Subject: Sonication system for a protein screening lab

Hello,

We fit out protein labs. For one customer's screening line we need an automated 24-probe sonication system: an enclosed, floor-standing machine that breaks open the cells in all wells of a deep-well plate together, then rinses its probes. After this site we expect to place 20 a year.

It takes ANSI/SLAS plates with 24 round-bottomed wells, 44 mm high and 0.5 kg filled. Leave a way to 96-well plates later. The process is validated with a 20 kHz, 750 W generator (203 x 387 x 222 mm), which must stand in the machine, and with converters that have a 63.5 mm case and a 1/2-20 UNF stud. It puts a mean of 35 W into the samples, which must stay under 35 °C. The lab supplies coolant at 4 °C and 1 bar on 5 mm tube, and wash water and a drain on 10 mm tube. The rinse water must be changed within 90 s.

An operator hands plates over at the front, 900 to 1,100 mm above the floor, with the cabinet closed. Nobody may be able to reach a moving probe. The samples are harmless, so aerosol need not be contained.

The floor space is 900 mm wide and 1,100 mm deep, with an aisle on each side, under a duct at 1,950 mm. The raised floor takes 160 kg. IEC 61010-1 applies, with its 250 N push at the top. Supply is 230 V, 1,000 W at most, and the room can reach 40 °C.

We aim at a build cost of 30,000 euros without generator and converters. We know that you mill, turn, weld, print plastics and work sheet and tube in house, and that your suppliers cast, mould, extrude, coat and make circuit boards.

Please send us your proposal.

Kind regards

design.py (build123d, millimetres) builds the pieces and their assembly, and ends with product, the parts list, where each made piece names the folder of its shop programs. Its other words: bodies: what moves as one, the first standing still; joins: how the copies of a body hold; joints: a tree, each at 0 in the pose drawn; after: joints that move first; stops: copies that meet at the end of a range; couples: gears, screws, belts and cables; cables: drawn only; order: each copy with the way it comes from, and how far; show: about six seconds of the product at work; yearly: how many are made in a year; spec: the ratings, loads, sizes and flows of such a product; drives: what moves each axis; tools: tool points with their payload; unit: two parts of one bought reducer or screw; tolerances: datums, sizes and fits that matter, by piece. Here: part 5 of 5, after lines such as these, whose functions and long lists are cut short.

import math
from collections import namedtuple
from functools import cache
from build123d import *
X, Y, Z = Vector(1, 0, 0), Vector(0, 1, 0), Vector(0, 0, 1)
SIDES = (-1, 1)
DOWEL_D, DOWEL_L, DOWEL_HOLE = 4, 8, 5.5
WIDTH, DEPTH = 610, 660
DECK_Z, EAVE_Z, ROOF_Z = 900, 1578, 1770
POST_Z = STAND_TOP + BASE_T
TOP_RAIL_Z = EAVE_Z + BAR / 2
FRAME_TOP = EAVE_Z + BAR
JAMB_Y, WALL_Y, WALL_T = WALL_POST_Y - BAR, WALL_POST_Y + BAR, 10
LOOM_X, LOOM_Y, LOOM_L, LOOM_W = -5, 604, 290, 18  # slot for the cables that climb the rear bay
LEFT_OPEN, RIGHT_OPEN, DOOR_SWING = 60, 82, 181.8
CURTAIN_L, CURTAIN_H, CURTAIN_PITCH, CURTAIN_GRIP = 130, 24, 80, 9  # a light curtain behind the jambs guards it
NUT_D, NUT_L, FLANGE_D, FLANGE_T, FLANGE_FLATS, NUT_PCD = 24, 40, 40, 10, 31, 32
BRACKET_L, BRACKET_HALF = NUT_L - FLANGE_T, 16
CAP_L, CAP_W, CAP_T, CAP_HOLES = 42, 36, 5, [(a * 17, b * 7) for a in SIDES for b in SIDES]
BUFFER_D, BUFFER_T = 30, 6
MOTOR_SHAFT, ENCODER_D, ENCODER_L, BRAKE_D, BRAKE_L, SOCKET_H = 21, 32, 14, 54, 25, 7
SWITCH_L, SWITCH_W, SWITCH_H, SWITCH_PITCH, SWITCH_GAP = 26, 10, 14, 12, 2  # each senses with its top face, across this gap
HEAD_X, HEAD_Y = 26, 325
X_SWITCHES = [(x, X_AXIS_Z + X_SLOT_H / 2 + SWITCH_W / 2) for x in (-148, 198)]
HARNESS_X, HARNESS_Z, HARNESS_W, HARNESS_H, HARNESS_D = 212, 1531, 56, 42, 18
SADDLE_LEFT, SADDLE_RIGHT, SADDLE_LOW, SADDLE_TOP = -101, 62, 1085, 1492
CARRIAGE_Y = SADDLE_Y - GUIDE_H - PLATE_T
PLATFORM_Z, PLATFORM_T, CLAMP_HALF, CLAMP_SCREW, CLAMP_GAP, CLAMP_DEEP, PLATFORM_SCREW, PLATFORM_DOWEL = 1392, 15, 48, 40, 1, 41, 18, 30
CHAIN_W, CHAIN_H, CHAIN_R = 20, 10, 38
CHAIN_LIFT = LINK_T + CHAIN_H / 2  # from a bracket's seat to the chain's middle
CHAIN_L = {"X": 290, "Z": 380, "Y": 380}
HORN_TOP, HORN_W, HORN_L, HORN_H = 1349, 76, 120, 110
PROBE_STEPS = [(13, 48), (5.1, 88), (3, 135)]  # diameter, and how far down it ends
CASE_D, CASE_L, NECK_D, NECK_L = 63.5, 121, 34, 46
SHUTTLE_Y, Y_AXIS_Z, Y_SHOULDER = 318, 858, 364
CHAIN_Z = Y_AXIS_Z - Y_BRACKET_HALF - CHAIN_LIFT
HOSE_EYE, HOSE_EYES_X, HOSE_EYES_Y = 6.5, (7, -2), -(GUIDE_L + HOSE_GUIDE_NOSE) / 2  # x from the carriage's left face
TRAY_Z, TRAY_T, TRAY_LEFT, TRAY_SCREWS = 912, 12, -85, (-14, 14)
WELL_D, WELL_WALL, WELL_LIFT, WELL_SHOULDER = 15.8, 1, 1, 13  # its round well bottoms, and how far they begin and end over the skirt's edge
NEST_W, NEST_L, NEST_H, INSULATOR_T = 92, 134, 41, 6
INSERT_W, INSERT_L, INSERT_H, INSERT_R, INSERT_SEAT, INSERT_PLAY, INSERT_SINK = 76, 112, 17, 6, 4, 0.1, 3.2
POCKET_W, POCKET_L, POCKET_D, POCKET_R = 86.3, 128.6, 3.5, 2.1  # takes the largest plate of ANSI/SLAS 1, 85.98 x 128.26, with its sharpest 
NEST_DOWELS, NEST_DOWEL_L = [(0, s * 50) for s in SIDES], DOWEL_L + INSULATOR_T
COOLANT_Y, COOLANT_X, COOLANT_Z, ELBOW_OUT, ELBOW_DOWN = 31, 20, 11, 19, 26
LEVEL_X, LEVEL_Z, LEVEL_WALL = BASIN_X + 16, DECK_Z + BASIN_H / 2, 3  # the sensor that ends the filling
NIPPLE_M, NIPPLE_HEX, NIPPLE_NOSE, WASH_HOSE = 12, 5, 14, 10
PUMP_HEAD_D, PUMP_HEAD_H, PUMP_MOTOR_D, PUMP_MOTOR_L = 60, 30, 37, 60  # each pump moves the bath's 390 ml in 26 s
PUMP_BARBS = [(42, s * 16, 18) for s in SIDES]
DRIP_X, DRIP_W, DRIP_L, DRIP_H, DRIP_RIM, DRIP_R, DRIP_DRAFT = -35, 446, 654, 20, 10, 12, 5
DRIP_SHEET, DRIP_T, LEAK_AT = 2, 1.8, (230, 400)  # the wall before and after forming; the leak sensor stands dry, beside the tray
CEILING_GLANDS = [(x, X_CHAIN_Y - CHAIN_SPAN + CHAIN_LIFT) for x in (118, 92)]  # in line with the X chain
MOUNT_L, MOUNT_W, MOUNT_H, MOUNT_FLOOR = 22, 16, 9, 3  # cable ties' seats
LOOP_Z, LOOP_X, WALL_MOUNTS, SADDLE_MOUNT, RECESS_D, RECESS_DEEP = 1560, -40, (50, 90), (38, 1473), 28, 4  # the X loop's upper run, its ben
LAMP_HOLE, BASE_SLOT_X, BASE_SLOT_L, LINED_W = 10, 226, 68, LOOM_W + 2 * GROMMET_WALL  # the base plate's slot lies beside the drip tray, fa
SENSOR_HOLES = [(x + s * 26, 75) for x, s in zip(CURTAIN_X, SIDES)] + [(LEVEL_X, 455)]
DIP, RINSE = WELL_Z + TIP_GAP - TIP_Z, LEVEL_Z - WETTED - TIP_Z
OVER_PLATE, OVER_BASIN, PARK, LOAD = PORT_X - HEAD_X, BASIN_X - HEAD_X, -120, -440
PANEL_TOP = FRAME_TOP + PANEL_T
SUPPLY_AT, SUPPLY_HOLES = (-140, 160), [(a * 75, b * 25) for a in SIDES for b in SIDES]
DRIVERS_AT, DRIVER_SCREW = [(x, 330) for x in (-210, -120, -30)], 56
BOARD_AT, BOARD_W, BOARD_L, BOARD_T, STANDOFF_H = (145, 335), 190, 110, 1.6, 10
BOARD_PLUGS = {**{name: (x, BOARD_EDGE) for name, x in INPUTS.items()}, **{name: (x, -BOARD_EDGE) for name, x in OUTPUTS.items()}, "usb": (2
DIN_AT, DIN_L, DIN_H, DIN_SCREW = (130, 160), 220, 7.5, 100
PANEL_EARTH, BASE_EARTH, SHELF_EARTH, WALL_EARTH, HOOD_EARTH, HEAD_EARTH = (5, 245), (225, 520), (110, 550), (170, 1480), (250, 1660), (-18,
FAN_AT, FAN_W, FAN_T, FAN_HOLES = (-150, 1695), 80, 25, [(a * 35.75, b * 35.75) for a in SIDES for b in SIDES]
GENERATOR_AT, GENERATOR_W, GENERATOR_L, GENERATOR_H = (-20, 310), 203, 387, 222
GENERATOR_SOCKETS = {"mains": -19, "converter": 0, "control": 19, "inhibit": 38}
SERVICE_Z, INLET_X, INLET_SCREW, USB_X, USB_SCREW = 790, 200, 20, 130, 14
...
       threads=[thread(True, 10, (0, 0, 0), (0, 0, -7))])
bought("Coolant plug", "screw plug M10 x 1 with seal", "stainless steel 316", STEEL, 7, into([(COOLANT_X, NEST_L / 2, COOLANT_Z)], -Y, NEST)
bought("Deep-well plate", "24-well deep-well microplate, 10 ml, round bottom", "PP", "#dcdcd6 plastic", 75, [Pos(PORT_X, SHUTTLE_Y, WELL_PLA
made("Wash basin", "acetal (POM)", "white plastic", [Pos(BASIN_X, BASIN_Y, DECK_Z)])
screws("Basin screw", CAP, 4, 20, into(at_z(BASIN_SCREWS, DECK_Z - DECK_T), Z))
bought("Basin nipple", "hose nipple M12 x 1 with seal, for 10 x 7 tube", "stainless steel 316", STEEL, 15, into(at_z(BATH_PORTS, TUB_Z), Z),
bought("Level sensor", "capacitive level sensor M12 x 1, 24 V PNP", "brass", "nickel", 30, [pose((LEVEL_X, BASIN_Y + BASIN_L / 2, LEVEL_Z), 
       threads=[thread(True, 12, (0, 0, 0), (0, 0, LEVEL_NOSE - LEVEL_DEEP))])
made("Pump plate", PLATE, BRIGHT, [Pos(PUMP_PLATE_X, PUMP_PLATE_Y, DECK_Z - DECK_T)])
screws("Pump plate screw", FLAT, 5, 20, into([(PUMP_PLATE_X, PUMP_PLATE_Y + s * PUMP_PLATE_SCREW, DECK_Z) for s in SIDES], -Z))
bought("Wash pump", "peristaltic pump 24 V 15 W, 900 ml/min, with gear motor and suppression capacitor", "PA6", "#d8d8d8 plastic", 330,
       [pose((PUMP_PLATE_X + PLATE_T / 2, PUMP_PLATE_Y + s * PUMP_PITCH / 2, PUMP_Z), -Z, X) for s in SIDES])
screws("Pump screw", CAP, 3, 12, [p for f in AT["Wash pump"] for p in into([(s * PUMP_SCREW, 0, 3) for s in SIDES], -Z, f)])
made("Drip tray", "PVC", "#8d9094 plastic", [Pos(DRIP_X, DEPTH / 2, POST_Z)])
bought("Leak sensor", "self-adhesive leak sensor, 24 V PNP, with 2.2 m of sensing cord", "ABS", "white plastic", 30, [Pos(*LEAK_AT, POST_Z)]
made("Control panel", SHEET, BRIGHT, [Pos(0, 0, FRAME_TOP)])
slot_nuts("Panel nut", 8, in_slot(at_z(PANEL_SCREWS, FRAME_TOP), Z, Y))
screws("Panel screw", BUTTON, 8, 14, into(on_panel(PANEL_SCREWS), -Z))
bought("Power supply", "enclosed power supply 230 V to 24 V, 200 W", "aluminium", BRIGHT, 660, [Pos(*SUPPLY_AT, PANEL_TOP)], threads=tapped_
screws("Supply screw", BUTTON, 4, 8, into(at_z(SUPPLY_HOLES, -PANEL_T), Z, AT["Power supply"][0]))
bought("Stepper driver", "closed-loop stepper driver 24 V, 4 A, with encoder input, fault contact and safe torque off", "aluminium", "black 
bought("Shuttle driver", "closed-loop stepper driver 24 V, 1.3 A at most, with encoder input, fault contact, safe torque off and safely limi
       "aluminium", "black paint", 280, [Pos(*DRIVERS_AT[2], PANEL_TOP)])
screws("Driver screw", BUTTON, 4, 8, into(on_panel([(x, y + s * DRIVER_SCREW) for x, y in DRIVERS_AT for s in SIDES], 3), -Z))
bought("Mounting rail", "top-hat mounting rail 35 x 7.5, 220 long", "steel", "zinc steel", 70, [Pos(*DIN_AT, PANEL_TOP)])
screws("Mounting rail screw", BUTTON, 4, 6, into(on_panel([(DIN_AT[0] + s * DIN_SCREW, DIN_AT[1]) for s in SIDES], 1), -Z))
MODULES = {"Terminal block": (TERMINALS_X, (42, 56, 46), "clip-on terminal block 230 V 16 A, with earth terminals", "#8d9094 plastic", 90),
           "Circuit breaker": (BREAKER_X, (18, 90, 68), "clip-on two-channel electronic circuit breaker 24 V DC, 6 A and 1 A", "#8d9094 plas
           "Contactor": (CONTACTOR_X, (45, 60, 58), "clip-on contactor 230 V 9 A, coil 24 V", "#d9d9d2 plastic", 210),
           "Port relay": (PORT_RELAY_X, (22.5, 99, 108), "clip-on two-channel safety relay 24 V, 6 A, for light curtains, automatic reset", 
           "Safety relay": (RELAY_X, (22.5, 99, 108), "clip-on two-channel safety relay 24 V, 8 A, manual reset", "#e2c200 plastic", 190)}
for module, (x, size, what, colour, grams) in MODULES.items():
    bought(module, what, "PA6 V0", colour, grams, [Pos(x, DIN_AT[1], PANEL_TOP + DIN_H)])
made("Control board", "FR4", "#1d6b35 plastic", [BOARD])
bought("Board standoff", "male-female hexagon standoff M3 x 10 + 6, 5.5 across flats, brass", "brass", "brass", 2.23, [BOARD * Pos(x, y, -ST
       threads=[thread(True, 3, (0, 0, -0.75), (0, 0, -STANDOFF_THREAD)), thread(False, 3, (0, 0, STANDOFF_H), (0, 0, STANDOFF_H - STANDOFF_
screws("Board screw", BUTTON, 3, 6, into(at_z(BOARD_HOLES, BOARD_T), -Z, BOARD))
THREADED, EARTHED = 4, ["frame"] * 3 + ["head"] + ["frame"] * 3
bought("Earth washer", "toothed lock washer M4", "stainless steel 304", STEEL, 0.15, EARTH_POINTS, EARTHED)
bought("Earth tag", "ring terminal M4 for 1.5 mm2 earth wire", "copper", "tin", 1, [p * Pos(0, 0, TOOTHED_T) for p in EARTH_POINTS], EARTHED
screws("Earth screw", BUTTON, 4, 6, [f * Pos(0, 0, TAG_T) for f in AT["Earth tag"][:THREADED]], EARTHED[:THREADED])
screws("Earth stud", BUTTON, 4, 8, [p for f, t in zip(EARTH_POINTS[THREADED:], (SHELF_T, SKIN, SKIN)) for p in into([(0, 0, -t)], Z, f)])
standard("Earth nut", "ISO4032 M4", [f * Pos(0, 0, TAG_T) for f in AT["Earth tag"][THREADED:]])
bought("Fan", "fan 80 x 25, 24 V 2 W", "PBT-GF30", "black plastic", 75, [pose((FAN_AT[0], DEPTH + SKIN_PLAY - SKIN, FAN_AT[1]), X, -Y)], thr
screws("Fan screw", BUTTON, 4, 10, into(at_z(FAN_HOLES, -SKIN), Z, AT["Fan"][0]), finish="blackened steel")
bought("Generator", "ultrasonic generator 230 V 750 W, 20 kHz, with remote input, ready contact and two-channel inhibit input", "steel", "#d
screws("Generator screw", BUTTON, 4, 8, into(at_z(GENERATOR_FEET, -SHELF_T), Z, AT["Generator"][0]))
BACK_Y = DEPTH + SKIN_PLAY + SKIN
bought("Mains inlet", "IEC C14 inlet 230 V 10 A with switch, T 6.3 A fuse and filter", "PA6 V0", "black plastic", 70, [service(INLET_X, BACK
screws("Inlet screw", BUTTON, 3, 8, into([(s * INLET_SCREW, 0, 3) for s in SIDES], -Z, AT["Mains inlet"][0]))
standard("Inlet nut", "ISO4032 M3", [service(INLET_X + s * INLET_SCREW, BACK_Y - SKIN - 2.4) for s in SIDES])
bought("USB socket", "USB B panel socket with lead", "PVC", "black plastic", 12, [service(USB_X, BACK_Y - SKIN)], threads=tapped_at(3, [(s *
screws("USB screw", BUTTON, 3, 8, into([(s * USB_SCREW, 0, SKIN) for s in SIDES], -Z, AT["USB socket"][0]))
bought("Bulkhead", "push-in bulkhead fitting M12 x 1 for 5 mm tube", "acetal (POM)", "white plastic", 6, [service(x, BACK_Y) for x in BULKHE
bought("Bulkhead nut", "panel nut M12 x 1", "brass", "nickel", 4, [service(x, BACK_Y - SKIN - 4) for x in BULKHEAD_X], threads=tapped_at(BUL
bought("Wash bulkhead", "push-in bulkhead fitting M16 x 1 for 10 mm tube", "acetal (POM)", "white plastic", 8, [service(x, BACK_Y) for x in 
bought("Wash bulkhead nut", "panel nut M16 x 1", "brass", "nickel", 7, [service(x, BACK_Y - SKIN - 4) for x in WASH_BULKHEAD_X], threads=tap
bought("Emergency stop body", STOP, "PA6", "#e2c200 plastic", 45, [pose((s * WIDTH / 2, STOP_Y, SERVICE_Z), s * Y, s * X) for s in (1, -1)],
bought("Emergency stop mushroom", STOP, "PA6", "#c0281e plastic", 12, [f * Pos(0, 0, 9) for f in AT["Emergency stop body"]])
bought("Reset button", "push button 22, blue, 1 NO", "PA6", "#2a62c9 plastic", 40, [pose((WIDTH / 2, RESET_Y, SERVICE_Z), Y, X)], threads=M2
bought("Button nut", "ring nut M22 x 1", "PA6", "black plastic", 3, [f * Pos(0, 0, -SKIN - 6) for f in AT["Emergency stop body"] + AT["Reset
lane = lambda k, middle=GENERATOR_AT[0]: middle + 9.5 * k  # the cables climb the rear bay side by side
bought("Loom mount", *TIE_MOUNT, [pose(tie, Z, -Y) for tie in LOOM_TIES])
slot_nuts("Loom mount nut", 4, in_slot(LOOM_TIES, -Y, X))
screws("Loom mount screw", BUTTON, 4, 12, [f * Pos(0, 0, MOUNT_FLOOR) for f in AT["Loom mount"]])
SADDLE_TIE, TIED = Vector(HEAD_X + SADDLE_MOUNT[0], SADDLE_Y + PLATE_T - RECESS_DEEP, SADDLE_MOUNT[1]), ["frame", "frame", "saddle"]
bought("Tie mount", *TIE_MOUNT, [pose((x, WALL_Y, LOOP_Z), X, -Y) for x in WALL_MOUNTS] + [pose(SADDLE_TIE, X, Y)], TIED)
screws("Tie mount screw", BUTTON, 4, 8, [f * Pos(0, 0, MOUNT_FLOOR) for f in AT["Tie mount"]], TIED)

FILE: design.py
# Cables and hoses

def route(d, *points, finish="black rubber"):
    """A cable through corner points (x, y, z), (x, y, z, body) or (x, y, z, body, radius); corners are rounded to 3.2 diameters unless a radius is given."""
    spots, bodies = [Vector(p[:3]) for p in points], [p[3] if len(p) > 3 else "frame" for p in points]
    ways = [(b - a).normalized() for a, b in zip(spots, spots[1:])]
    through = [[bodies[0], spots[0], ways[0]]]
    for k in range(1, len(spots) - 1):
        back = (points[k][4] if len(points[k]) > 4 else 3.2 * d) * math.tan(math.radians(ways[k - 1].get_angle(ways[k])) / 2)
        through += [[bodies[k], spots[k] - ways[k - 1] * back, ways[k - 1]], [bodies[k], spots[k] + ways[k] * back, ways[k]]]
    through.append([bodies[-1], spots[-1], ways[-1]])
    return {"d": d, "finish": finish, "through": [[body, [round(v, 2) for v in at], [round(v, 3) for v in way]] for body, at, way in through]}


DRIP_LOOP_Z = 738  # low point of the cables that come up from the stand
BASE_RUN, HOOD_RUN, HIGH_RUN, BAY_Y = 780, 1700, 1760, 552  # heights of the runs, and where they turn toward the loom
plug = lambda name: tuple(Vector(BOARD_AT) + BOARD_PLUGS[name] + Z * (PANEL_TOP + STANDOFF_H + BOARD_T))
driver = lambda axis, y: (DRIVERS_AT["XZY".index(axis)][0] + 30, DRIVERS_AT[0][1] + y, PANEL_TOP + 22)
supply = lambda y: (SUPPLY_AT[0] + 100, SUPPLY_AT[1] + y, PANEL_TOP + 16)


def terminal(module, dx, side):
    x, (width, length, high) = MODULES[module][:2]
    return x + dx, DIN_AT[1] + side * 0.39 * length, PANEL_TOP + DIN_H + high - 18


def down_to(end, layer=0):
    """Cables cross the hood in layers, and drop onto their terminals."""
    z = HIGH_RUN - 6 * (layer % 3) if end[2] > HOOD_RUN - 45 else HOOD_RUN + 5 * (layer % 7)
    return (end[0], end[1], z), end


def climbs(k, d, end, *start, **more):
    """From a device along its own points to lane k of the loom, up the rear bay and over to its terminal in the hood."""
    top = down_to(end, k)
    return route(d, *start, (lane(k), LOOM_Y, start[-1][2]), (lane(k), LOOM_Y, top[0][2]), *top, **more)


def from_base(k, d, end, *start):
    x, y, z = start[-1]
    return climbs(k, d, end, *start, (x, BAY_Y - 45, z), (lane(k), BAY_Y, z))


def from_stand(k, *start):
    """Up through the base plate's dry corner, then falling toward lane k, so that water which runs along it drips into the tray."""
    x, z = lane(k, BASE_SLOT_X), DRIP_LOOP_Z + 5 * k
    return *start, (x, LOOM_Y, start[-1][2]), (x, LOOM_Y, z + 10), (lane(k) + 60, LOOM_Y, z)


def from_saddle(k, d, end, dz, out, *start):
    """Tied on the saddle's back and on the wall, with a loop between that rolls as X moves; then through the wall behind the harness cover. out: its place in the flat bundle.
    Every cable in it bends at 8 diameters or more."""
    # The loop's bend moves half as far as the saddle; here its lower corner goes with the saddle and its upper one stays
    z, near, far = HARNESS_Z + dz, SADDLE_TIE.Y + MOUNT_H + d / 2, WALL_Y - MOUNT_H - d / 2
    low, high = SADDLE_TIE.Z + out - 10, LOOP_Z - out + 10
    right, front, over, bend = HEAD_X + 76 - out, 394 + out, SADDLE_TOP + 13, (high - low - 1) / 2
    moving = [*start, (start[-1][0], front, start[-1][2]), (right, front, over), (right, near, over), (right, near, low)]
    return climbs(k, d, end, *[(*p, "saddle") for p in moving], (LOOP_X - bend, near, low, "saddle", bend), (LOOP_X - bend, far, high, "frame", bend), (110, far, high),
                  (165, WALL_Y - 6.5, z), (HARNESS_X - 20, WALL_Y - 6.5, z), (HARNESS_X + 45, 575 + dz, z), (HARNESS_X + 45, 575 + dz, 1440 + 2 * dz), (lane(k), 560, 1440 + 2 * dz))


def jumper(d, start, end, layer=0, **more):
    z = max(down_to(start, layer)[0][2], down_to(end, layer)[0][2])
    return route(d, start, (*start[:2], z), (*end[:2], z), end, **more)


def hose(d, *points):
    return route(d, *points, finish="#e8e8e0 plastic")

def spot(piece, k, x, y, z):
    return tuple((AT[piece][k] * Pos(x, y, z)).position)


def lead(piece, k, start, way, length):
    """The first two points of a cable: on a piece, and straight out of it."""
    return spot(piece, k, *start), spot(piece, k, *(Vector(start) + way * length))


def motor_lead(axis, length):
    drive = AXES[axis].drive
    return lead(f"{axis} motor", 0, (0, drive.nema.side / 2 + SOCKET_H, 7 - drive.motor_l), Y, length)


def dropped(points, z):
    return *points, (*points[-1][:2], z)


def generator_lead(k, name):
    socket, out = lead("Generator", 0, (GENERATOR_SOCKETS[name], GENERATOR_L / 2 + 12, 150), Y, 45 - GENERATOR_SOCKETS[name] / 2)
    return from_stand(k, socket, out, (out[0] + 110, LOOM_Y, out[2] - 50 - GENERATOR_SOCKETS[name] / 2))


def in_chain(axis, across):
    """From a chain's moving end round its bend to its fixed end, so far beside its middle."""
    # A bend moves half as far as the moving end; here it stays, and that of Z goes with the head
    piece, a = CHAIN_ENDS[axis], AXES[axis]
    start, end = (Vector(spot(piece, k, 0, across * s, CHAIN_LIFT)) for k, s in enumerate((1, -1)))
    way = Vector(spot(piece, 0, 1, 0, 0)) - spot(piece, 0, 0, 0, 0)
    lag = (start - end).dot(way)
    reach = round((CHAIN_L[axis] - math.pi * CHAIN_R - lag) / 2) + CHAIN_R
    return [(*start, a.moves), *[(*corner, a.moves if axis == "Z" else a.on, CHAIN_R - 0.1) for corner in (start + way * reach, end + way * (reach + lag))], (*end, a.on)]


def chain(axis, s):
    """Half of a cable chain's width."""
    return route(CHAIN_H, *in_chain(axis, s * (CHAIN_W - CHAIN_H) / 2), finish="black plastic")


def to_head(k):
    """From a gland in the ceiling through the X chain, down the saddle, and through the Z chain; each end bracket clamps it. It flexes only in the chains, at 7.5 diameters or more."""
    (x, y), over, down = CEILING_GLANDS[k], in_chain("X", (3, -4)[k])[::-1], in_chain("Z", (3, -4)[k])[::-1]
    beside, (_, near, high, _), (rail, back, _, _) = HEAD_X + 81 + 6 * k, over[-1], down[0]
    return ((x, y, FRAME_TOP - 5), (x, y, high), *over[1:-1], (beside, near, high, "saddle"), (beside, back, 1484, "saddle"), (rail, back, 1454, "saddle"), *down[1:-1],
            (*down[-1][:2], (1452, 1470)[k], "head"))


def coolant(k):
    """Drops through the guide in front of the carriage, curves under the ball screw and enters the cable chain, whose two end brackets clamp it."""
    x, y, z = spot("Coolant elbow", k, 0, -ELBOW_DOWN, ELBOW_OUT)
    eye, front, _ = spot("Hose guide", 0, HOSE_EYES_X[k], HOSE_EYES_Y, 0)
    start, *bend, (side, _, floor, _) = in_chain("Y", -2.8 * SIDES[k])
    turn, out = 48 + 6 * k, BULKHEAD_X[k]
    down = [(x, y, z - 12), (eye - 4, y - 9, 892), (eye - 2, front, 896), (eye + 4, front, 849), (side - 9.5, front, CHAIN_Z - 3)] if k else [(x, y, z - 8), (eye, front, 890), (eye, front, 850), (side - 10, front, CHAIN_Z + 1)]
    moving = [(x, y, z), *down, (side, front + 13 + 2 * k, CHAIN_Z)]
    return hose(5, *[(*p, "shuttle") for p in moving], *bend, (side, turn, floor), (out, turn, floor), (out, 560, SERVICE_Z), (out, BACK_Y - BULKHEAD_L, SERVICE_Z))


def wash_hoses(k):
    far, near = (spot("Wash pump", k, *barb) for barb in PUMP_BARBS)
    (x, y, z), out, low, across = spot("Basin nipple", k, 0, 0, NIPPLE_HEX + NIPPLE_NOSE), WASH_BULKHEAD_X[k], 738 + 12 * k, 500 - 44 * k
    return [hose(WASH_HOSE, *dropped([near], 770 - 9 * k), (x, y, 770 - 9 * k), (x, y, z)),
            hose(WASH_HOSE, *dropped([far], low), (far[0] + 30, across, low), (out, across, low), (out, across + 85, SERVICE_Z), (out, BACK_Y - BULKHEAD_L, SERVICE_Z))]


def overflow_hose():
    """Falls all the way, and needs no pump."""
    (x, y, z), out = spot("Basin nipple", 2, 0, 0, NIPPLE_HEX + NIPPLE_NOSE), WASH_BULKHEAD_X[2]
    return hose(WASH_HOSE, (x, y, z), (x, y, SERVICE_Z + 4), (out, 480, SERVICE_Z + 2), (out, 590, SERVICE_Z), (out, BACK_Y - BULKHEAD_L, SERVICE_Z))


def sensing_cord():
    """Runs over the drip tray's rim, once round its floor, and back."""
    across, along, floor, over = DRIP_W / 2 - 25, DRIP_L / 2 - 25, POST_Z + DRIP_T + 1.5, POST_Z + DRIP_H + 10
    ring = [(DRIP_X + a * across, DEPTH / 2 + b * along, floor) for a, b in ((1, 1), (-1, 1), (-1, -1), (1, -1))]
    out, back = ([(x, y, z), (x, y, over), (ring[0][0], y, over), (ring[0][0], y, floor)] for x, y, z in (spot("Leak sensor", 0, -9, s * 5, 10) for s in (1, -1)))
    return route(3, *out, *ring, *back[::-1], finish="#e07818 plastic")


def curtain_lead(k, n):
    (x, y), (start, back, z) = SENSOR_HOLES[n], spot("Light curtain", n, SIDES[n] * (CURTAIN_L / 2 - 8), 0, CURTAIN_H)
    return from_base(k, 3.5, terminal("Port relay", 6 * SIDES[n], -1), (start, back, z), (start, y, z), (x, y, z), (x, y, (785, 822)[n]))


def door_lead(k, s):
    x, y = s * DOOR_LEAD_X, DOOR_LEAD_Y
    return from_base(k, 3.5, terminal("Safety relay", 6 * s, -1), (x + 3 * s, DOOR_SWITCH_Y + 18, DECK_Z + 14), (x, y, DECK_Z + 14), (x, y, 835), (x - 30 * s, y + 30, 835), (x - 30 * s, y + 60, 770))


def lamp_lead(k):
    x, y, z = spot("LED module", k, 0, 0, 0)
    return route(3, (x, y, z), (x, y, TOP_RAIL_Z), (x, 465, TOP_RAIL_Z), (x, 465, HOOD_RUN), *down_to(plug("lamps")))


SOCKET_TOP = HORN_TOP + NECK_L + CASE_L + 26
EARTH = "#7fb52b plastic"
CABLES = [
    from_base(13, 7, terminal("Terminal block", 12, 1), *lead("Mains inlet", 0, (0, 0, -45), -Z, 150)[:1], (INLET_X, 455, SERVICE_Z), (INLET_X - 50, 455, SERVICE_Z)),
    route(3, *lead("Mains inlet", 0, (-8, 12, -45), -Z, 37), *lead("Earth tag", 0, (15, 0, 2.2), X, 25)[::-1], finish=EARTH),
    route(3, *lead("Mains inlet", 0, (8, -12, -45), -Z, 20), (SKIRT_EARTH_X, BACK_Y - 65, SERVICE_Z + 40), *lead("Earth tag", 5, (15, 0, 2.2), X, 25)[::-1], finish=EARTH),
    climbs(1, 3, terminal("Terminal block", -16, 1), *from_stand(1, *lead("Earth tag", 4, (15, 0, 2.2), X, 40)), finish=EARTH),
    climbs(15, 3, terminal("Terminal block", -8, 1), *lead("Earth tag", 2, (15, 0, 2.2), X, WALL_EARTH[0] - lane(15) - 15), finish=EARTH),
    route(3, *lead("Earth tag", 6, (15, 0, 2.2), X, 60), (HOOD_EARTH[0], 480, HOOD_RUN + 40), (30, 480, HOOD_RUN + 40), *down_to(terminal("Terminal block", 0, 1), 2), finish=EARTH),
    route(3, *dropped(lead("Earth tag", 1, (15, 0, 2.2), X, 15), HIGH_RUN), *down_to(terminal("Terminal block", -16, -1)), finish=EARTH),
    jumper(6, terminal("Terminal block", 0, -1), supply(-30)),
    jumper(6, terminal("Terminal block", 12, -1), terminal("Contactor", -10, -1)),
    climbs(-2, 7, terminal("Contactor", -10, 1), *generator_lead(-2, "mains")),
    climbs(2, 5, plug("generator"), *generator_lead(2, "control")),
    climbs(2.5, 3.5, terminal("Port relay", -7, 1), *generator_lead(3, "inhibit")),
    route(5, *generator_lead(0, "converter"), (lane(0), LOOM_Y, DRIP_LOOP_Z), (lane(0), LOOM_Y, FRAME_TOP - 5), *to_head(0),
          *[(HEAD_X + x, y, z, "head") for x, y, z in ((25, 370, 1490), (22, 364, 1559), (0, HEAD_Y, 1559), (0, HEAD_Y, SOCKET_TOP))]),
    route(3, *down_to(terminal("Terminal block", 6, 1), 1)[::-1], (CEILING_GLANDS[1][0] - 60, 465, HOOD_RUN), (CEILING_GLANDS[1][0] - 60, 465, FRAME_TOP - 5), *to_head(1), (HEAD_X + 14, 428, 1476, "head"),
          *[(*p, "head") for p in lead("Earth tag", 3, (15, 0, 2.2), X, 15)[::-1]], finish=EARTH),
    jumper(5, supply(5), plug("supply")),
    jumper(5, supply(30), terminal("Circuit breaker", 0, -1)),
    jumper(5, terminal("Circuit breaker", -4, 1), terminal("Safety relay", 0, -1)),
    jumper(3.5, terminal("Circuit breaker", 4, 1), terminal("Safety relay", -9, -1), 1),
    jumper(3.5, terminal("Safety relay", 7, 1), terminal("Port relay", 7, 1)),
    jumper(3.5, terminal("Safety relay", -7, 1), terminal("Contactor", 12, 1), 2),
    jumper(3.5, terminal("Port relay", 3, 1), plug("safety")),
    *[jumper(3.5, terminal("Port relay", -2, 1), driver(k, 25), n) for n, k in enumerate(AXES)],
    curtain_lead(-13, 0), curtain_lead(16, 1),
    *[jumper(5, terminal("Safety relay", 0, 1), driver(k, -36), n) for n, k in enumerate(AXES)],
    *[jumper(4, plug(f"{k} step"), driver(k, -14), n) for n, k in enumerate(AXES)],
    jumper(3, driver("X", 0), driver("Z", -25), 3), jumper(3, driver("Z", 0), driver("Y", -25), 3), jumper(3, driver("Y", 0), plug("leak"), 3),
    route(3, *lead("Fan", 0, (37, 37, FAN_T), Z, 40), *[(*p[:2], FAN_AT[1] + 37) for p in down_to(plug("fan"))[:1]], plug("fan")),
    lamp_lead(0), lamp_lead(1),
    from_base(12, 4, plug("usb"), *lead("USB socket", 0, (0, 0, -28), -Z, 1)[:1], (USB_X, 470, SERVICE_Z), (USB_X - 30, 470, SERVICE_Z)),
    from_base(11, 4, terminal("Safety relay", 3, 1), *dropped(lead("Emergency stop body", 0, (0, 0, -45), -Z, 25), SERVICE_Z + 36)),
    from_base(-7.5, 4, terminal("Safety relay", 9, -1), *dropped(lead("Emergency stop body", 1, (0, 0, -45), -Z, 25), SERVICE_Z + 36)),
    from_base(10, 4, terminal("Safety relay", -3, 1), *dropped(lead("Reset button", 0, (0, 0, -45), -Z, 18), SERVICE_Z + 28)),
    door_lead(-11, -1), door_lead(9, 1),
    from_base(-1, 6, driver("Y", 14), *motor_lead("Y", 55)),
    from_base(-12, 4.5, driver("Y", 36), *dropped(lead("Y encoder", 0, (0, 21, -7), Y, 45), BASE_RUN + 25)),
    from_base(-7, 2.5, plug("Y home"), *dropped(lead("Limit switch", 5, (0, -SWITCH_W / 2, 6), -Y, 1)[:1], BASE_RUN)),
    from_base(-8, 2.5, plug("Y limit"), *dropped(lead("Limit switch", 4, (SWITCH_L / 2, 0, 6), X, 210), BASE_RUN - 6)),
    *[from_base(3 + k, 3.5, plug(name), *dropped(lead("Wash pump", k, (0, 0, -PUMP_MOTOR_L), -Z, 14 + 6 * k), BASE_RUN - 6)) for k, name in enumerate(("fill", "drain"))],
    from_base(8, 3.5, plug("level"), *dropped([spot("Level sensor", 0, 0, 0, LEVEL_L - LEVEL_DEEP), (*SENSOR_HOLES[2], LEVEL_Z)], 825)),
    from_base(-9, 3, plug("leak"), *dropped([spot("Leak sensor", 0, 0, 0, 10)], BASE_RUN - 12)),
    climbs(-10, 6, driver("X", 14), *dropped([tuple(Vector(motor_lead("X", 1)[0]) + (0, -3, 8))], 1420), (-225, 590, 1420), (lane(-10), 555, 1420)),
    climbs(-6, 4.5, driver("X", 36), *dropped(lead("X encoder", 0, (0, 21, -7), Y, 21), 1400), (lane(-6), 570, 1400)),
    *[climbs(k, 2.5, plug(name), *lead("Limit switch", n, (0, -SWITCH_W / 2, 6), -Y, 35), (lane(k), 565, X_SWITCHES[0][1] + SWITCH_W / 2 + 35)) for n, (k, name) in enumerate(((-5, "X home"), (7, "X limit")))],
    from_saddle(5, 6, driver("Z", 14), -7, 3, *motor_lead("Z", 1)[:1]),
    from_saddle(6, 4.5, driver("Z", 36), -1, 8.5, spot("Z encoder", 0, 0, 21, -7)),
    from_saddle(-3, 3.5, plug("brake"), 3.5, 12.7, spot("Z brake", 0, 0, BRAKE_D / 2, -16)),
    from_saddle(-4, 2.5, plug("Z home"), 7, 16, *lead("Limit switch", 2, (SWITCH_L / 2, 0, 6), X, 33)),
    from_saddle(14, 2.5, plug("Z limit"), 10, 18.7, *lead("Limit switch", 3, (-5.5, SWITCH_W / 2, 8), Y, 440)),
    coolant(0), coolant(1), *[chain(k, s) for k in AXES for s in SIDES], *wash_hoses(0), *wash_hoses(1), overflow_hose(), sensing_cord()]


# Order of assembly

def put(what, way=None, travel=60):
    what = [what] if isinstance(what, str) else what
    step = {"put": [copy for one in what for copy in (names(one) if one in AT else [one])]}
    return [step if way is None else {**step, "from": [round(v, 4) for v in way], "travel": travel}]


def out_of(copy, way=Z):
    """A direction of the copy's own, as it stands."""
    piece, _, number = copy.rpartition("-")
    at = AT[piece][int(number) - 1]
    return (at * Pos(way)).position - at.position


def drive_in(*what, through=()):
    """Screws, dowels and fittings go in along their axes, those that point one way in one step. through: their way on, out of the cabinet."""
    ways = {}
    for copy in put(what)[0]["put"]:
        ways.setdefault((tuple(round(v, 4) for v in out_of(copy)), SCREW_SIZES.get(copy.rpartition("-")[0], (0, 0, 20))[2] + 0.5), []).append(copy)
    if through:
        return [{"put": alike, "path": [list(Vector(way) * travel), *map(list, through)]} for (way, travel), alike in ways.items()]
    return [step for (way, travel), alike in ways.items() for step in put(alike, way, travel)]


def group(name, *steps, way=None, travel=60):
    return [{"group": name, "steps": [step for some in steps for step in some]}] + put(f"@{name}", way, travel)


def earthed(k):
    way = out_of(f"Earth tag-{k}")
    return put(f"Earth washer-{k}", way) + put(f"Earth tag-{k}", way) + drive_in(f"Earth screw-{k}")


def studded(k):
    way = out_of(f"Earth tag-{k}")
    return drive_in(f"Earth stud-{k - THREADED}") + put(f"Earth washer-{k}", way) + put(f"Earth tag-{k}", way) + put(f"Earth nut-{k - THREADED}", way)


def tie_mounts(*numbers):
    return [step for k in numbers for step in put(f"Tie mount-{k}", out_of(f"Tie mount-{k}"), 15) + drive_in(f"Tie mount screw-{k}")]


def chain_end(axis, k):
    end = names(CHAIN_ENDS[axis])[k]
    return put(end, out_of(end), 20) + drive_in(*names(f"{CHAIN_ENDS[axis]} screw", k, 2))


def rail_unit(piece, k, nuts, way, travel):
    """A rail with its slot nuts and end screws; two of the rear ones also carry the loom's mounts."""
    rail = names(piece)[k]
    share = {"Top cross rail-2": slice(0, -1), "Stand cross rail-4": slice(-1, None)}.get(rail, slice(0))
    mounts, their_nuts, their_screws = (names(f"Loom mount{kind}")[share] for kind in ("", " nut", " screw"))
    return group(rail.lower(), put(rail), put(nuts + their_nuts, out_of(rail), 600) * bool(nuts + their_nuts), put(mounts, -Y, 15) * bool(mounts),
                 drive_in(*their_screws, *names(f"{piece} screw", k, len(AT[piece]))), way=way, travel=travel)


def drive_unit(axis):
    k, far = list(AXES).index(axis), out_of(f"{axis} ball screw-1")
    own = lambda piece: names(piece, k, len(AXES))
    pairs = list(zip(own("Fixed bearing inner ring"), own("Fixed bearing outer ring")))
    motor = [f"{axis} motor", f"{axis} motor shaft", f"{axis} encoder"] + ["Z brake"] * (axis == "Z")
    # The lock nut is tightened and locked in the open; the block, with its motor and coupling, then slides over it.
    return group(f"{axis} drive", put([f"{axis} ball screw", f"{axis} ball nut"]), put(f"{axis} nut bracket", far, 600), drive_in(*own("Ball nut screw")),
                 put(own("Buffer")[0], -far), put(own("Bearing cap"), -far), *[put(pair, -far) for pair in pairs], put(own("Lock nut"), -far), drive_in(*own("Lock nut set screw")),
                 group(f"{axis} motor block", put(motor), put(f"{axis} coupling", far), put(f"{axis} drive block", far), drive_in(f"{axis} motor screw"), way=-far),
                 drive_in(*own("Bearing cap screw"), f"{axis} coupling screw"),
                 put("Second buffer", far) * (axis == "Y"), put(own("Buffer")[1], far), put(own("Floating bearing inner ring") + own("Floating bearing outer ring"), far), put(own("Circlip"), far), put((names("X end block") + names("End block"))[k], far), drive_in(*own("Block dowel")),
                 way=out_of(f"{axis} ball screw-1", Y), travel=90) + drive_in(f"{axis} block screw")


def guide_unit(axis):
    k, up = list(AXES).index(axis), out_of(f"{axis} rail-1")
    return (drive_in(f"{axis} rail dowel") + put(f"{axis} rail", up) + drive_in(f"{axis} rail screw")
            + put(names("Limit switch", k, 3), out_of(names("Limit switch", k, 3)[0])) + drive_in(*names("Limit switch screw", k, 3)))


def guide_blocks(axis):
    return put(f"{axis} guide block", out_of(f"{axis} rail-1", X), 400)


def door_unit(k):
    one = lambda piece: names(piece, k, 2)
    back, inward = out_of(one("Hinge stile")[0], Y), out_of(one("Latch barrel")[0])
    return group(DOORS[k], put(one("Latch stile")), put(one("Latch barrel") + one("Latch lever"), -inward), put(one("Latch nut"), inward), put(one("Latch cam"), inward),
                 put(one("Door bottom rail"), back), put(one("Door pane"), back), put(one("Door top rail"), Z), put(one("Hinge stile"), back), drive_in(*one("Door screw")),
                 put(one("Door keeper"), inward), drive_in(*one("Keeper screw")), put(one("Hinge post leaf") + one("Hinge door leaf"), back), drive_in(*one("Door leaf screw with thread lock")),
                 way=(X * (2 * k - 1) * 3 - Y).normalized(), travel=80) + drive_in(*one("Post leaf screw with thread lock"), through=[X * (1 - 2 * k) * 70, -Y * 300, X * (2 * k - 1) * 500])


ORDER = [
    *group("stand", put("Foot plate"), put(["Foot stud", "Foot base"], -Z, 45), put("Foot nut", Z), put("Stand leg", Z), drive_in("Leg screw"),
           *[rail_unit("Stand cross rail", k, names("Foot plate nut", k, 4), Z, 680) + rail_unit("Stand side rail", k, names("Stand nut", k, 4) + names("Foot plate nut", k + 2, 4), Z, 680) for k in (0, 1)],
           drive_in("Foot plate screw")),
    *group("shelf", put("Shelf"), put("Generator", Z), drive_in("Generator screw"), studded(5), way=Z, travel=640), *drive_in("Shelf screw"),
    *[step for k, cross, side in ((2, ["Spare nut-1"], ["Spare nut-2"]), (3, [], []))
      for step in rail_unit("Stand cross rail", k, cross, Z, 60) + rail_unit("Stand side rail", k, names("Stand nut", k, 4) + side, Z, 60)], *drive_in("Spare nut set screw"),
    *group("base", put("Base plate"), put("Base grommet", Z, 12), put(["Corner post", "Rail prop"], Z), drive_in("Corner post screw", "Rail prop screw"), way=Z), *drive_in("Base screw"),
    *earthed(1), *put("Drip tray", Z), *put("Leak sensor", Z),
    *[step for k in (0, 1) for step in rail_unit("Deck rail", k, names("Deck nut", k, 2), Z, 800)],
    *group("chassis", put("Deck"), put(["Deck grommet", "Door lead grommet", "Sensor lead grommet"], Z, 16), put("Wall post", Z), drive_in("Wall post foot screw"), put("Wall nut", Z, 680),
           group("y axis", put("Y beam"), guide_unit("Y"), guide_blocks("Y"), group("carriage", put("Y carriage"), put("Hose guide", -X), drive_in("Hose guide screw", "Tray dowel"), way=X),
                 drive_in("Y guide screw"), drive_unit("Y"), drive_in("Y bracket screw"), chain_end("Y", 0), put("Beam yoke", -Z, 100), drive_in("Beam screw"),
                 group("trough", put("Chain trough"), chain_end("Y", 1), way=-Z), drive_in("Trough screw"), way=-Z),
           drive_in("Yoke screw"),
           group("pumps", put("Pump plate"), put("Wash pump", X), drive_in("Pump screw"), way=-Z), drive_in("Pump plate screw"),
           group("basin", put("Wash basin"), drive_in("Basin nipple"), put("Level sensor", Y), way=Z, travel=90), drive_in("Basin screw"),
           group("nest", put("Chilled nest"), drive_in("Coolant elbow", "Coolant plug", "Nest dowel"), put("Cup insert", Z), drive_in("Cup insert screw"),
                 put("Nest insulator", -Z), put("Shuttle tray", -Z), drive_in("Nest screw"), way=Z), drive_in("Tray screw"),
           put("Door switch", Z), drive_in("Door switch screw"),
           group("wall", put("Wall"), guide_unit("X"), guide_blocks("X"), drive_unit("X"), put("Harness cover", -Y), drive_in("Harness cover screw"), tie_mounts(1, 2), earthed(3), way=Y), drive_in("Wall screw"),
           group("saddle", put("Saddle"), guide_unit("Z"), drive_unit("Z"), tie_mounts(3), put("Chain post", -Y), drive_in("Chain post screw"), chain_end("X", 0), chain_end("Z", 1), way=-Y),
           drive_in("X guide screw", "X bracket screw"), guide_blocks("Z"),
           group("head frame", put("Platform"), drive_in("Platform dowel"), put("Z carriage", Y), drive_in("Platform screw"), put("Gusset-1", Z),
                 group("right gusset", put("Chain anchor-2"), chain_end("Z", 0), put("Gusset-2", -X), drive_in("Head anchor screw"), way=Z), drive_in("Gusset screw"),
                 earthed(4), put("Horn square", -Y), drive_in("Horn square screw"), way=X, travel=110), drive_in("Z guide screw", "Z bracket screw"),
           way=Z, travel=900),
    *[step for k, s in enumerate(SIDES) for step in drive_in(*names("Deck screw", k, 2), through=[X * s * 100])],
    *put("Window nut", Z, 620), *put("Cover nut", Z, 920), *put("Flank nut", Z, 680),
    *group("ceiling", put("Ceiling"), put(["Lamp grommet", "Loom grommet"], Z, 10), drive_in("Ceiling gland"), put("Gland nut", -Z), put("Lamp housing", -Z), drive_in("Lamp screw"), put("LED module", -Z),
           group("ceiling anchor", put("Chain anchor-1"), chain_end("X", 1), way=-Z), drive_in("Ceiling anchor screw"), way=Z, travel=100),
    *[step for k in (0, 1) for step in rail_unit("Top cross rail", k, names("Hood nut", k, 2), Z, 60) + rail_unit("Frame side rail", k, names("Panel nut", k, 2) + names("Sill nut", k, 2), Z, 60)],
    *drive_in("Wall post screw"),
    *group("control panel", put("Control panel"), put(["Power supply", "Stepper driver", "Shuttle driver", "Mounting rail"], Z), earthed(2), drive_in("Supply screw", "Driver screw", "Mounting rail screw", "Board standoff"),
           put(list(MODULES), X, 220), put("Control board", Z), drive_in("Board screw"), way=Z), *drive_in("Panel screw"),
    # The probes are tightened one by one and row by row, so that the spanner reaches their flats; here they go in one step
    *group("stack", put("Horn block"), put("Probe", -Z, 20), put("Coupling stud", Z, 20), put([name for name in AT if name.startswith("Converter")], Z, 20), way=-Y, travel=100),
    *put("Clamp cap", -Y), *drive_in("Clamp screw"),
    *group("window", put("Front pane"), put("Port lintel", -Z, 140), put("Port jamb", -Z, 140), put(["Left window sill", "Right window sill"], -Z), drive_in("Port screw"), put("Window head", Z),
           put("Window stile-1", -X), put("Window stile-2", X), drive_in("Window corner screw"), put(["Latch strike", "Light curtain"], Y), drive_in("Strike screw", "Curtain screw"), way=-Y),
    *[step for k, s in enumerate(SIDES) for step in drive_in(*names("Window screw", k, 2), through=[Y * 100, X * s * 200])],
    *[step for k, s in enumerate(SIDES) for step in put(names("Door sill")[k::2], s * X) + put(names("Door seal")[k::2], s * X)],
    *[step for k, s in enumerate(SIDES) for step in drive_in(*names("Bottom sill screw", k, 2), *names("Top sill screw", k, 2), through=[X * s * 100])],
    *put("Cover shim", Y), *group("left stop", put("Left skirt"), put(["Emergency stop body-2", "Emergency stop mushroom-2"], -X), put("Button nut-2", X), way=-X),
    *group("buttons", put("Right skirt"), put(["Emergency stop body-1", "Emergency stop mushroom-1", "Reset button"], X), put(["Button nut-1", "Button nut-3"], -X), way=X),
    *put("Front skirt", -Y, 240),
    *group("service panel", put("Rear skirt"), put(["Mains inlet", "Bulkhead", "Wash bulkhead"], Y), put(["USB socket", "Bulkhead nut", "Wash bulkhead nut"], -Y), drive_in("Inlet screw", "USB screw"), put("Inlet nut", -Y),
           studded(6), way=Y),
    *drive_in("Skirt screw"), *group("channel", put("Channel"), put("Screw guard", Z), drive_in("Guard screw"), put("Guard nut", -X, 10), way=-Y, travel=250), *drive_in("Channel screw"),
    *[step for k, s in enumerate(SIDES) for step in put([f"Post cover-{k + 1}", f"Side panel-{k + 1}"], s * X)], *put("Rear cover", Y), *drive_in("Cover screw", "Rear cover screw"),
    *door_unit(0), *door_unit(1),
    *group("hood", put("Hood"), put("Fan", -Y), drive_in("Fan screw"), studded(7), way=Z, travel=200), *drive_in("Hood screw"),
    {"put": ["Deep-well plate-1"], "path": [[0, 0, WELL_SHOULDER + 1], [0, -150, 0], [-500, 0, 0]]}]


# Motion

def travel(axis):
    """From buffer to buffer, along the product's own axis."""
    a, sense = AXES[axis], sum(out_of(f"{axis} ball screw-1"))
    return [round(sense) * (end - a.nut) for end in (CAP_T + BUFFER_T + FLANGE_T, a.drive.length - BUFFER_T * (2 if axis == "Y" else 1) - BRACKET_L)]


def hinge(name, on, moves, at, axis, **more):
    return {"name": name, "type": "hinge", "on": on, "moves": moves, "at": list(at.position), "axis": [round(v, 6) for v in axis], **more}


STRUCK = names("Buffer")[:-1] + names("Second buffer")
UNIT_WAY = {"X": X, "Z": Z, "Y": Y}
THRUSTS = {"X": (150, 300, 200), "Z": (600, 1200, 75), "Y": (35, 70, 200)}  # rated N, peak N, mm/s
SHUT = {"left door": -LEFT_OPEN, "right door": -RIGHT_OPEN}

DOWEL_PAIRS = {"Shuttle tray": at_z(NEST_DOWELS, TRAY_T - 3), "Chilled nest": at_z(NEST_DOWELS, 3), "Z carriage": [(s * PLATFORM_DOWEL, 3, PLATFORM_T / 2) for s in SIDES],
               "Platform": [(s * PLATFORM_DOWEL, CARRIAGE_Y - HEAD_Y - 3, PLATFORM_T / 2) for s in SIDES]}
RAIL_SEATS = {"Wall": [Vector(at) + Y * 3 for at in X_RAIL_DOWELS], "Saddle": [Vector(at) + Y * 3 for at in Z_RAIL_DOWELS], "Y beam": [Vector(at) - X * 3 for at in Y_RAIL_DOWELS]}
TOLERANCES = {piece: {"general": "ISO 2768-mK", "features": [{"at": list(at), "d": DOWEL_D, "size": "H7", "position": band} for at in spots]}
              for seats, band in ((DOWEL_PAIRS, 0.02), (RAIL_SEATS, 0.05)) for piece, spots in seats.items()}
TOLERANCES["Chilled nest"]["features"] += [{"at": [a * POCKET_W / 2, b * POCKET_L / 2, NEST_H - POCKET_D + 1], "place": 0.1} for s in SIDES for a, b in ((s, 0), (0, s))]

product = {
    "name": "Automated 24-probe sonication robot",
    "yearly": 20,
    "pieces": PIECES,
    "bodies": BODIES,
    "joins": [*[[f"{k} coupling-1", f"{k} {shaft}-1", "clamp"] for k in AXES for shaft in ("ball screw", "motor shaft")],
              *[[buffer, seat, "glue"] for buffer, seat in zip(names("Buffer"), [n for pair in zip(names("Bearing cap"), names("X end block") + names("End block")) for n in pair])],
              *[[shim, seat, "glue"] for shim, seat in zip(names("Cover shim"), ["Corner post-2"] * 2 + ["Corner post-4"] * 2 + ["Top cross rail-2"] * 2)],
              ["Second buffer-1", "Buffer-6", "glue"],
              *[[clip, f"{k} ball screw-1", "snap"] for clip, k in zip(names("Circlip"), AXES)],
              *[[dowel, seat, "press"] for dowel, seat in zip(names("Block dowel"), [n for k, end in zip(AXES, names("X end block") + names("End block")) for n in (f"{k} drive block-1", end)])],
              *[[dowel, seat, "press"] for piece, seat in (("Platform dowel", "Platform-1"), ("Tray dowel", "Y carriage-1"), ("Nest dowel", "Chilled nest-1"),
                                                          ("X rail dowel", "Wall-1"), ("Z rail dowel", "Saddle-1"), ("Y rail dowel", "Y beam-1")) for dowel in names(piece)],
              *[[ring, "Ceiling-1", "snap"] for kind in ("Lamp", "Loom") for ring in names(f"{kind} grommet")], ["Base grommet-1", "Base plate-1", "snap"],
              *[[ring, "Deck-1", "snap"] for ring in names("Deck grommet") + names("Door lead grommet") + names("Sensor lead grommet")],
              *[[seal, sill, "glue"] for seal, sill in zip(names("Door seal"), names("Door sill"))],
              *[[led, housing, "glue"] for led, housing in zip(names("LED module"), names("Lamp housing"))],
              *[[f"{module}-1", "Mounting rail-1", "clamp"] for module in MODULES],
              ["Converter case-1", "Clamp cap-1", "clamp"], ["Converter case-1", "Platform-1", "clamp"],
              ["Deep-well plate-1", "Cup insert-1", "rests"], ["Drip tray-1", "Base plate-1", "rests"], ["Leak sensor-1", "Base plate-1", "glue"]],
    "joints": [*[{"name": k.lower(), "type": "slide", "on": a.on, "moves": a.moves, "at": list(AT[f"{k} guide block"][0].position), "axis": list(UNIT_WAY[k]), "range": sorted(travel(k)),
                  **({"after": {"x": OVER_BASIN}} if k == "Z" else {})} for k, a in AXES.items()],  # Z has its whole stroke only over the bath
               *[hinge(spindle, a.on, spindle, a.frame, UNIT_WAY[k]) for spindle, (k, a) in zip(SPINDLES, AXES.items())],
               *[hinge(door, "frame", door, HINGES[s], -s * Z, range=[SHUT[door], SHUT[door] + DOOR_SWING], holds_by="hand") for door, s in zip(DOORS, HINGES)],
               *[hinge(latch, door, latch, LATCH_AT[s], s * out_of(f"Latch barrel-{k + 1}"), range=[0, 90], holds_by=[f"Latch barrel-{k + 1}", f"Latch lever-{k + 1}"])
                 for k, (latch, door, s) in enumerate(zip(LATCHES, DOORS, HINGES))]],
    "stops": [{"joint": k.lower(), "at": end, "between": [f"{k} ball nut-1", buffer]} for n, k in enumerate(AXES) for end, buffer in zip(travel(k), STRUCK[2 * n:])],
    "couples": [{"follows": spindle, "drive": k.lower(), "ratio": -360 / a.drive.lead, "between": [f"{k} ball screw-1", f"{k} ball nut-1"], "unit": True} for spindle, (k, a) in zip(SPINDLES, AXES.items())],
    # rated: what the motor gives at full speed; peak: near rest. The driver is set to 200 N on Z.
    # Y works through the open port and needs 15 N. With the plate's middle in front of y 200, or the light curtain broken, its driver safely limits it to 0.7 A and 50 mm/s:
    # 40 N of thrust, and 27 N more as its 4 kg run onto a finger, stay under the 75 N of ISO 14120. It has its full thrust and speed only behind that, with the port clear.
    # Z has no stop over the plate, as the bath lies lower: the controller lowers only over plate or bath, and moves X and Y only with the Z home switch covered.
    "drives": [{"joint": k.lower(), "by": [f"{k} motor-1", f"{k} motor shaft-1"], "rated": rated, "peak": peak, "speed": speed, "brake": k == "Z"} for k, (rated, peak, speed) in THRUSTS.items()],
    # The head's payload is what a titanium block would add; the shuttle's is a filled plate.
    "tools": [{"on": "Probe-9", "at": list(spot("Probe", 8, 0, 0, -PROBE_STEPS[-1][1])), "payload_kg": 1.5}, {"on": "Cup insert-1", "at": list(spot("Cup insert", 0, 0, 0, INSERT_H)), "payload_kg": 0.5}],
    # 230 V 4.5 A: inlet with switch, fuse and filter -> terminal block -> 24 V supply, and -> contactor -> generator (750 W).
    # Earth tags on base plate, control panel, wall, shelf, rear skirt, hood and the head's platform, in whose bare seat the converter is clamped.
    # 24 V 8.3 A: supply -> control board (3 A fuse) and circuit breaker, whose two channels each pass a path of the safety relay. Both stop buttons in series, reset button and both door switches -> safety relay.
    # Switched 24 V 6 A: -> three drivers, which draw 4.5 A together. Switched 24 V 1 A: -> contactor coil and port relay. Light curtain -> port relay.
    # Port relay -> safe torque off of the X and Z drivers, safe limits of the Y driver, the generator's inhibit input, and the board's "safety" plug, which feeds the brake (0.75 A fuse).
    # So only a door or either stop button takes the generator off the mains; while the shuttle passes the curtain it stays powered and tuned.
    # A hand in the port thus stops X, Z and the ultrasound in 0.1 s: 200 mm at 2 m/s (ISO 13855), and the first probes stand 235 behind the beams. The shuttle passes with these at rest.
    # X, Z, Y motor (2, 2.8, 1.3 A) and encoder -> their driver, a cable each; step and direction come from the board's "step" plugs.
    # Board outputs, 24 V: fill pump and drain pump 0.63 A each, Z brake and lamps 0.3 A each, fan 0.1 A; "ultrasound on" and the ready contact by the "generator" plug.
    # The "safety" and brake plugs are latched Micro-Fit, the 5 V step lines and the fan PH, the supply VH and the rest XH: no other lead fits the brake's or the stop circuit's socket.
    # Board inputs, 24 V: six limit switches, level sensor, leak sensor. 5 V 0.5 A is made on the board. USB goes to the host.
    # The drivers' fault contacts lie in series with the leak sensor: on either, the board stops the ultrasound and lets the brake fall in.
    # 20 kHz, 1000 V: generator -> converter, by its own 5 mm coaxial cable for chains.
    "cables": CABLES,
    "order": ORDER,
    "show": [{"move": {"y": LOAD, **SHUT}, "seconds": 1.3},
             {"move": {"y": HEAD_Y - SHUTTLE_Y, "x": OVER_PLATE, "left latch": 90, "right latch": 90}, "seconds": 1.3},
             {"move": {"z": DIP}, "seconds": 0.8}, {"move": {"z": 0}, "seconds": 0.7},
             {"move": {"x": OVER_BASIN}, "seconds": 0.7}, {"move": {"z": RINSE}, "seconds": 0.9}, {"move": {"z": 0}, "seconds": 0.8},
             {"move": {"x": PARK}, "seconds": 1}],
    "spec": {"grams": 132000, "volts": 230, "watts": 1000, "ambient": 40,
             "flows": [{"of": "water", "bar": 1, "bore": 4, **{mouth: list(spot("Coolant elbow", k, 0, 2 - ELBOW_DOWN, ELBOW_OUT)) for k, mouth in enumerate(("in", "out"))}}]},
    "tolerances": TOLERANCES,
}
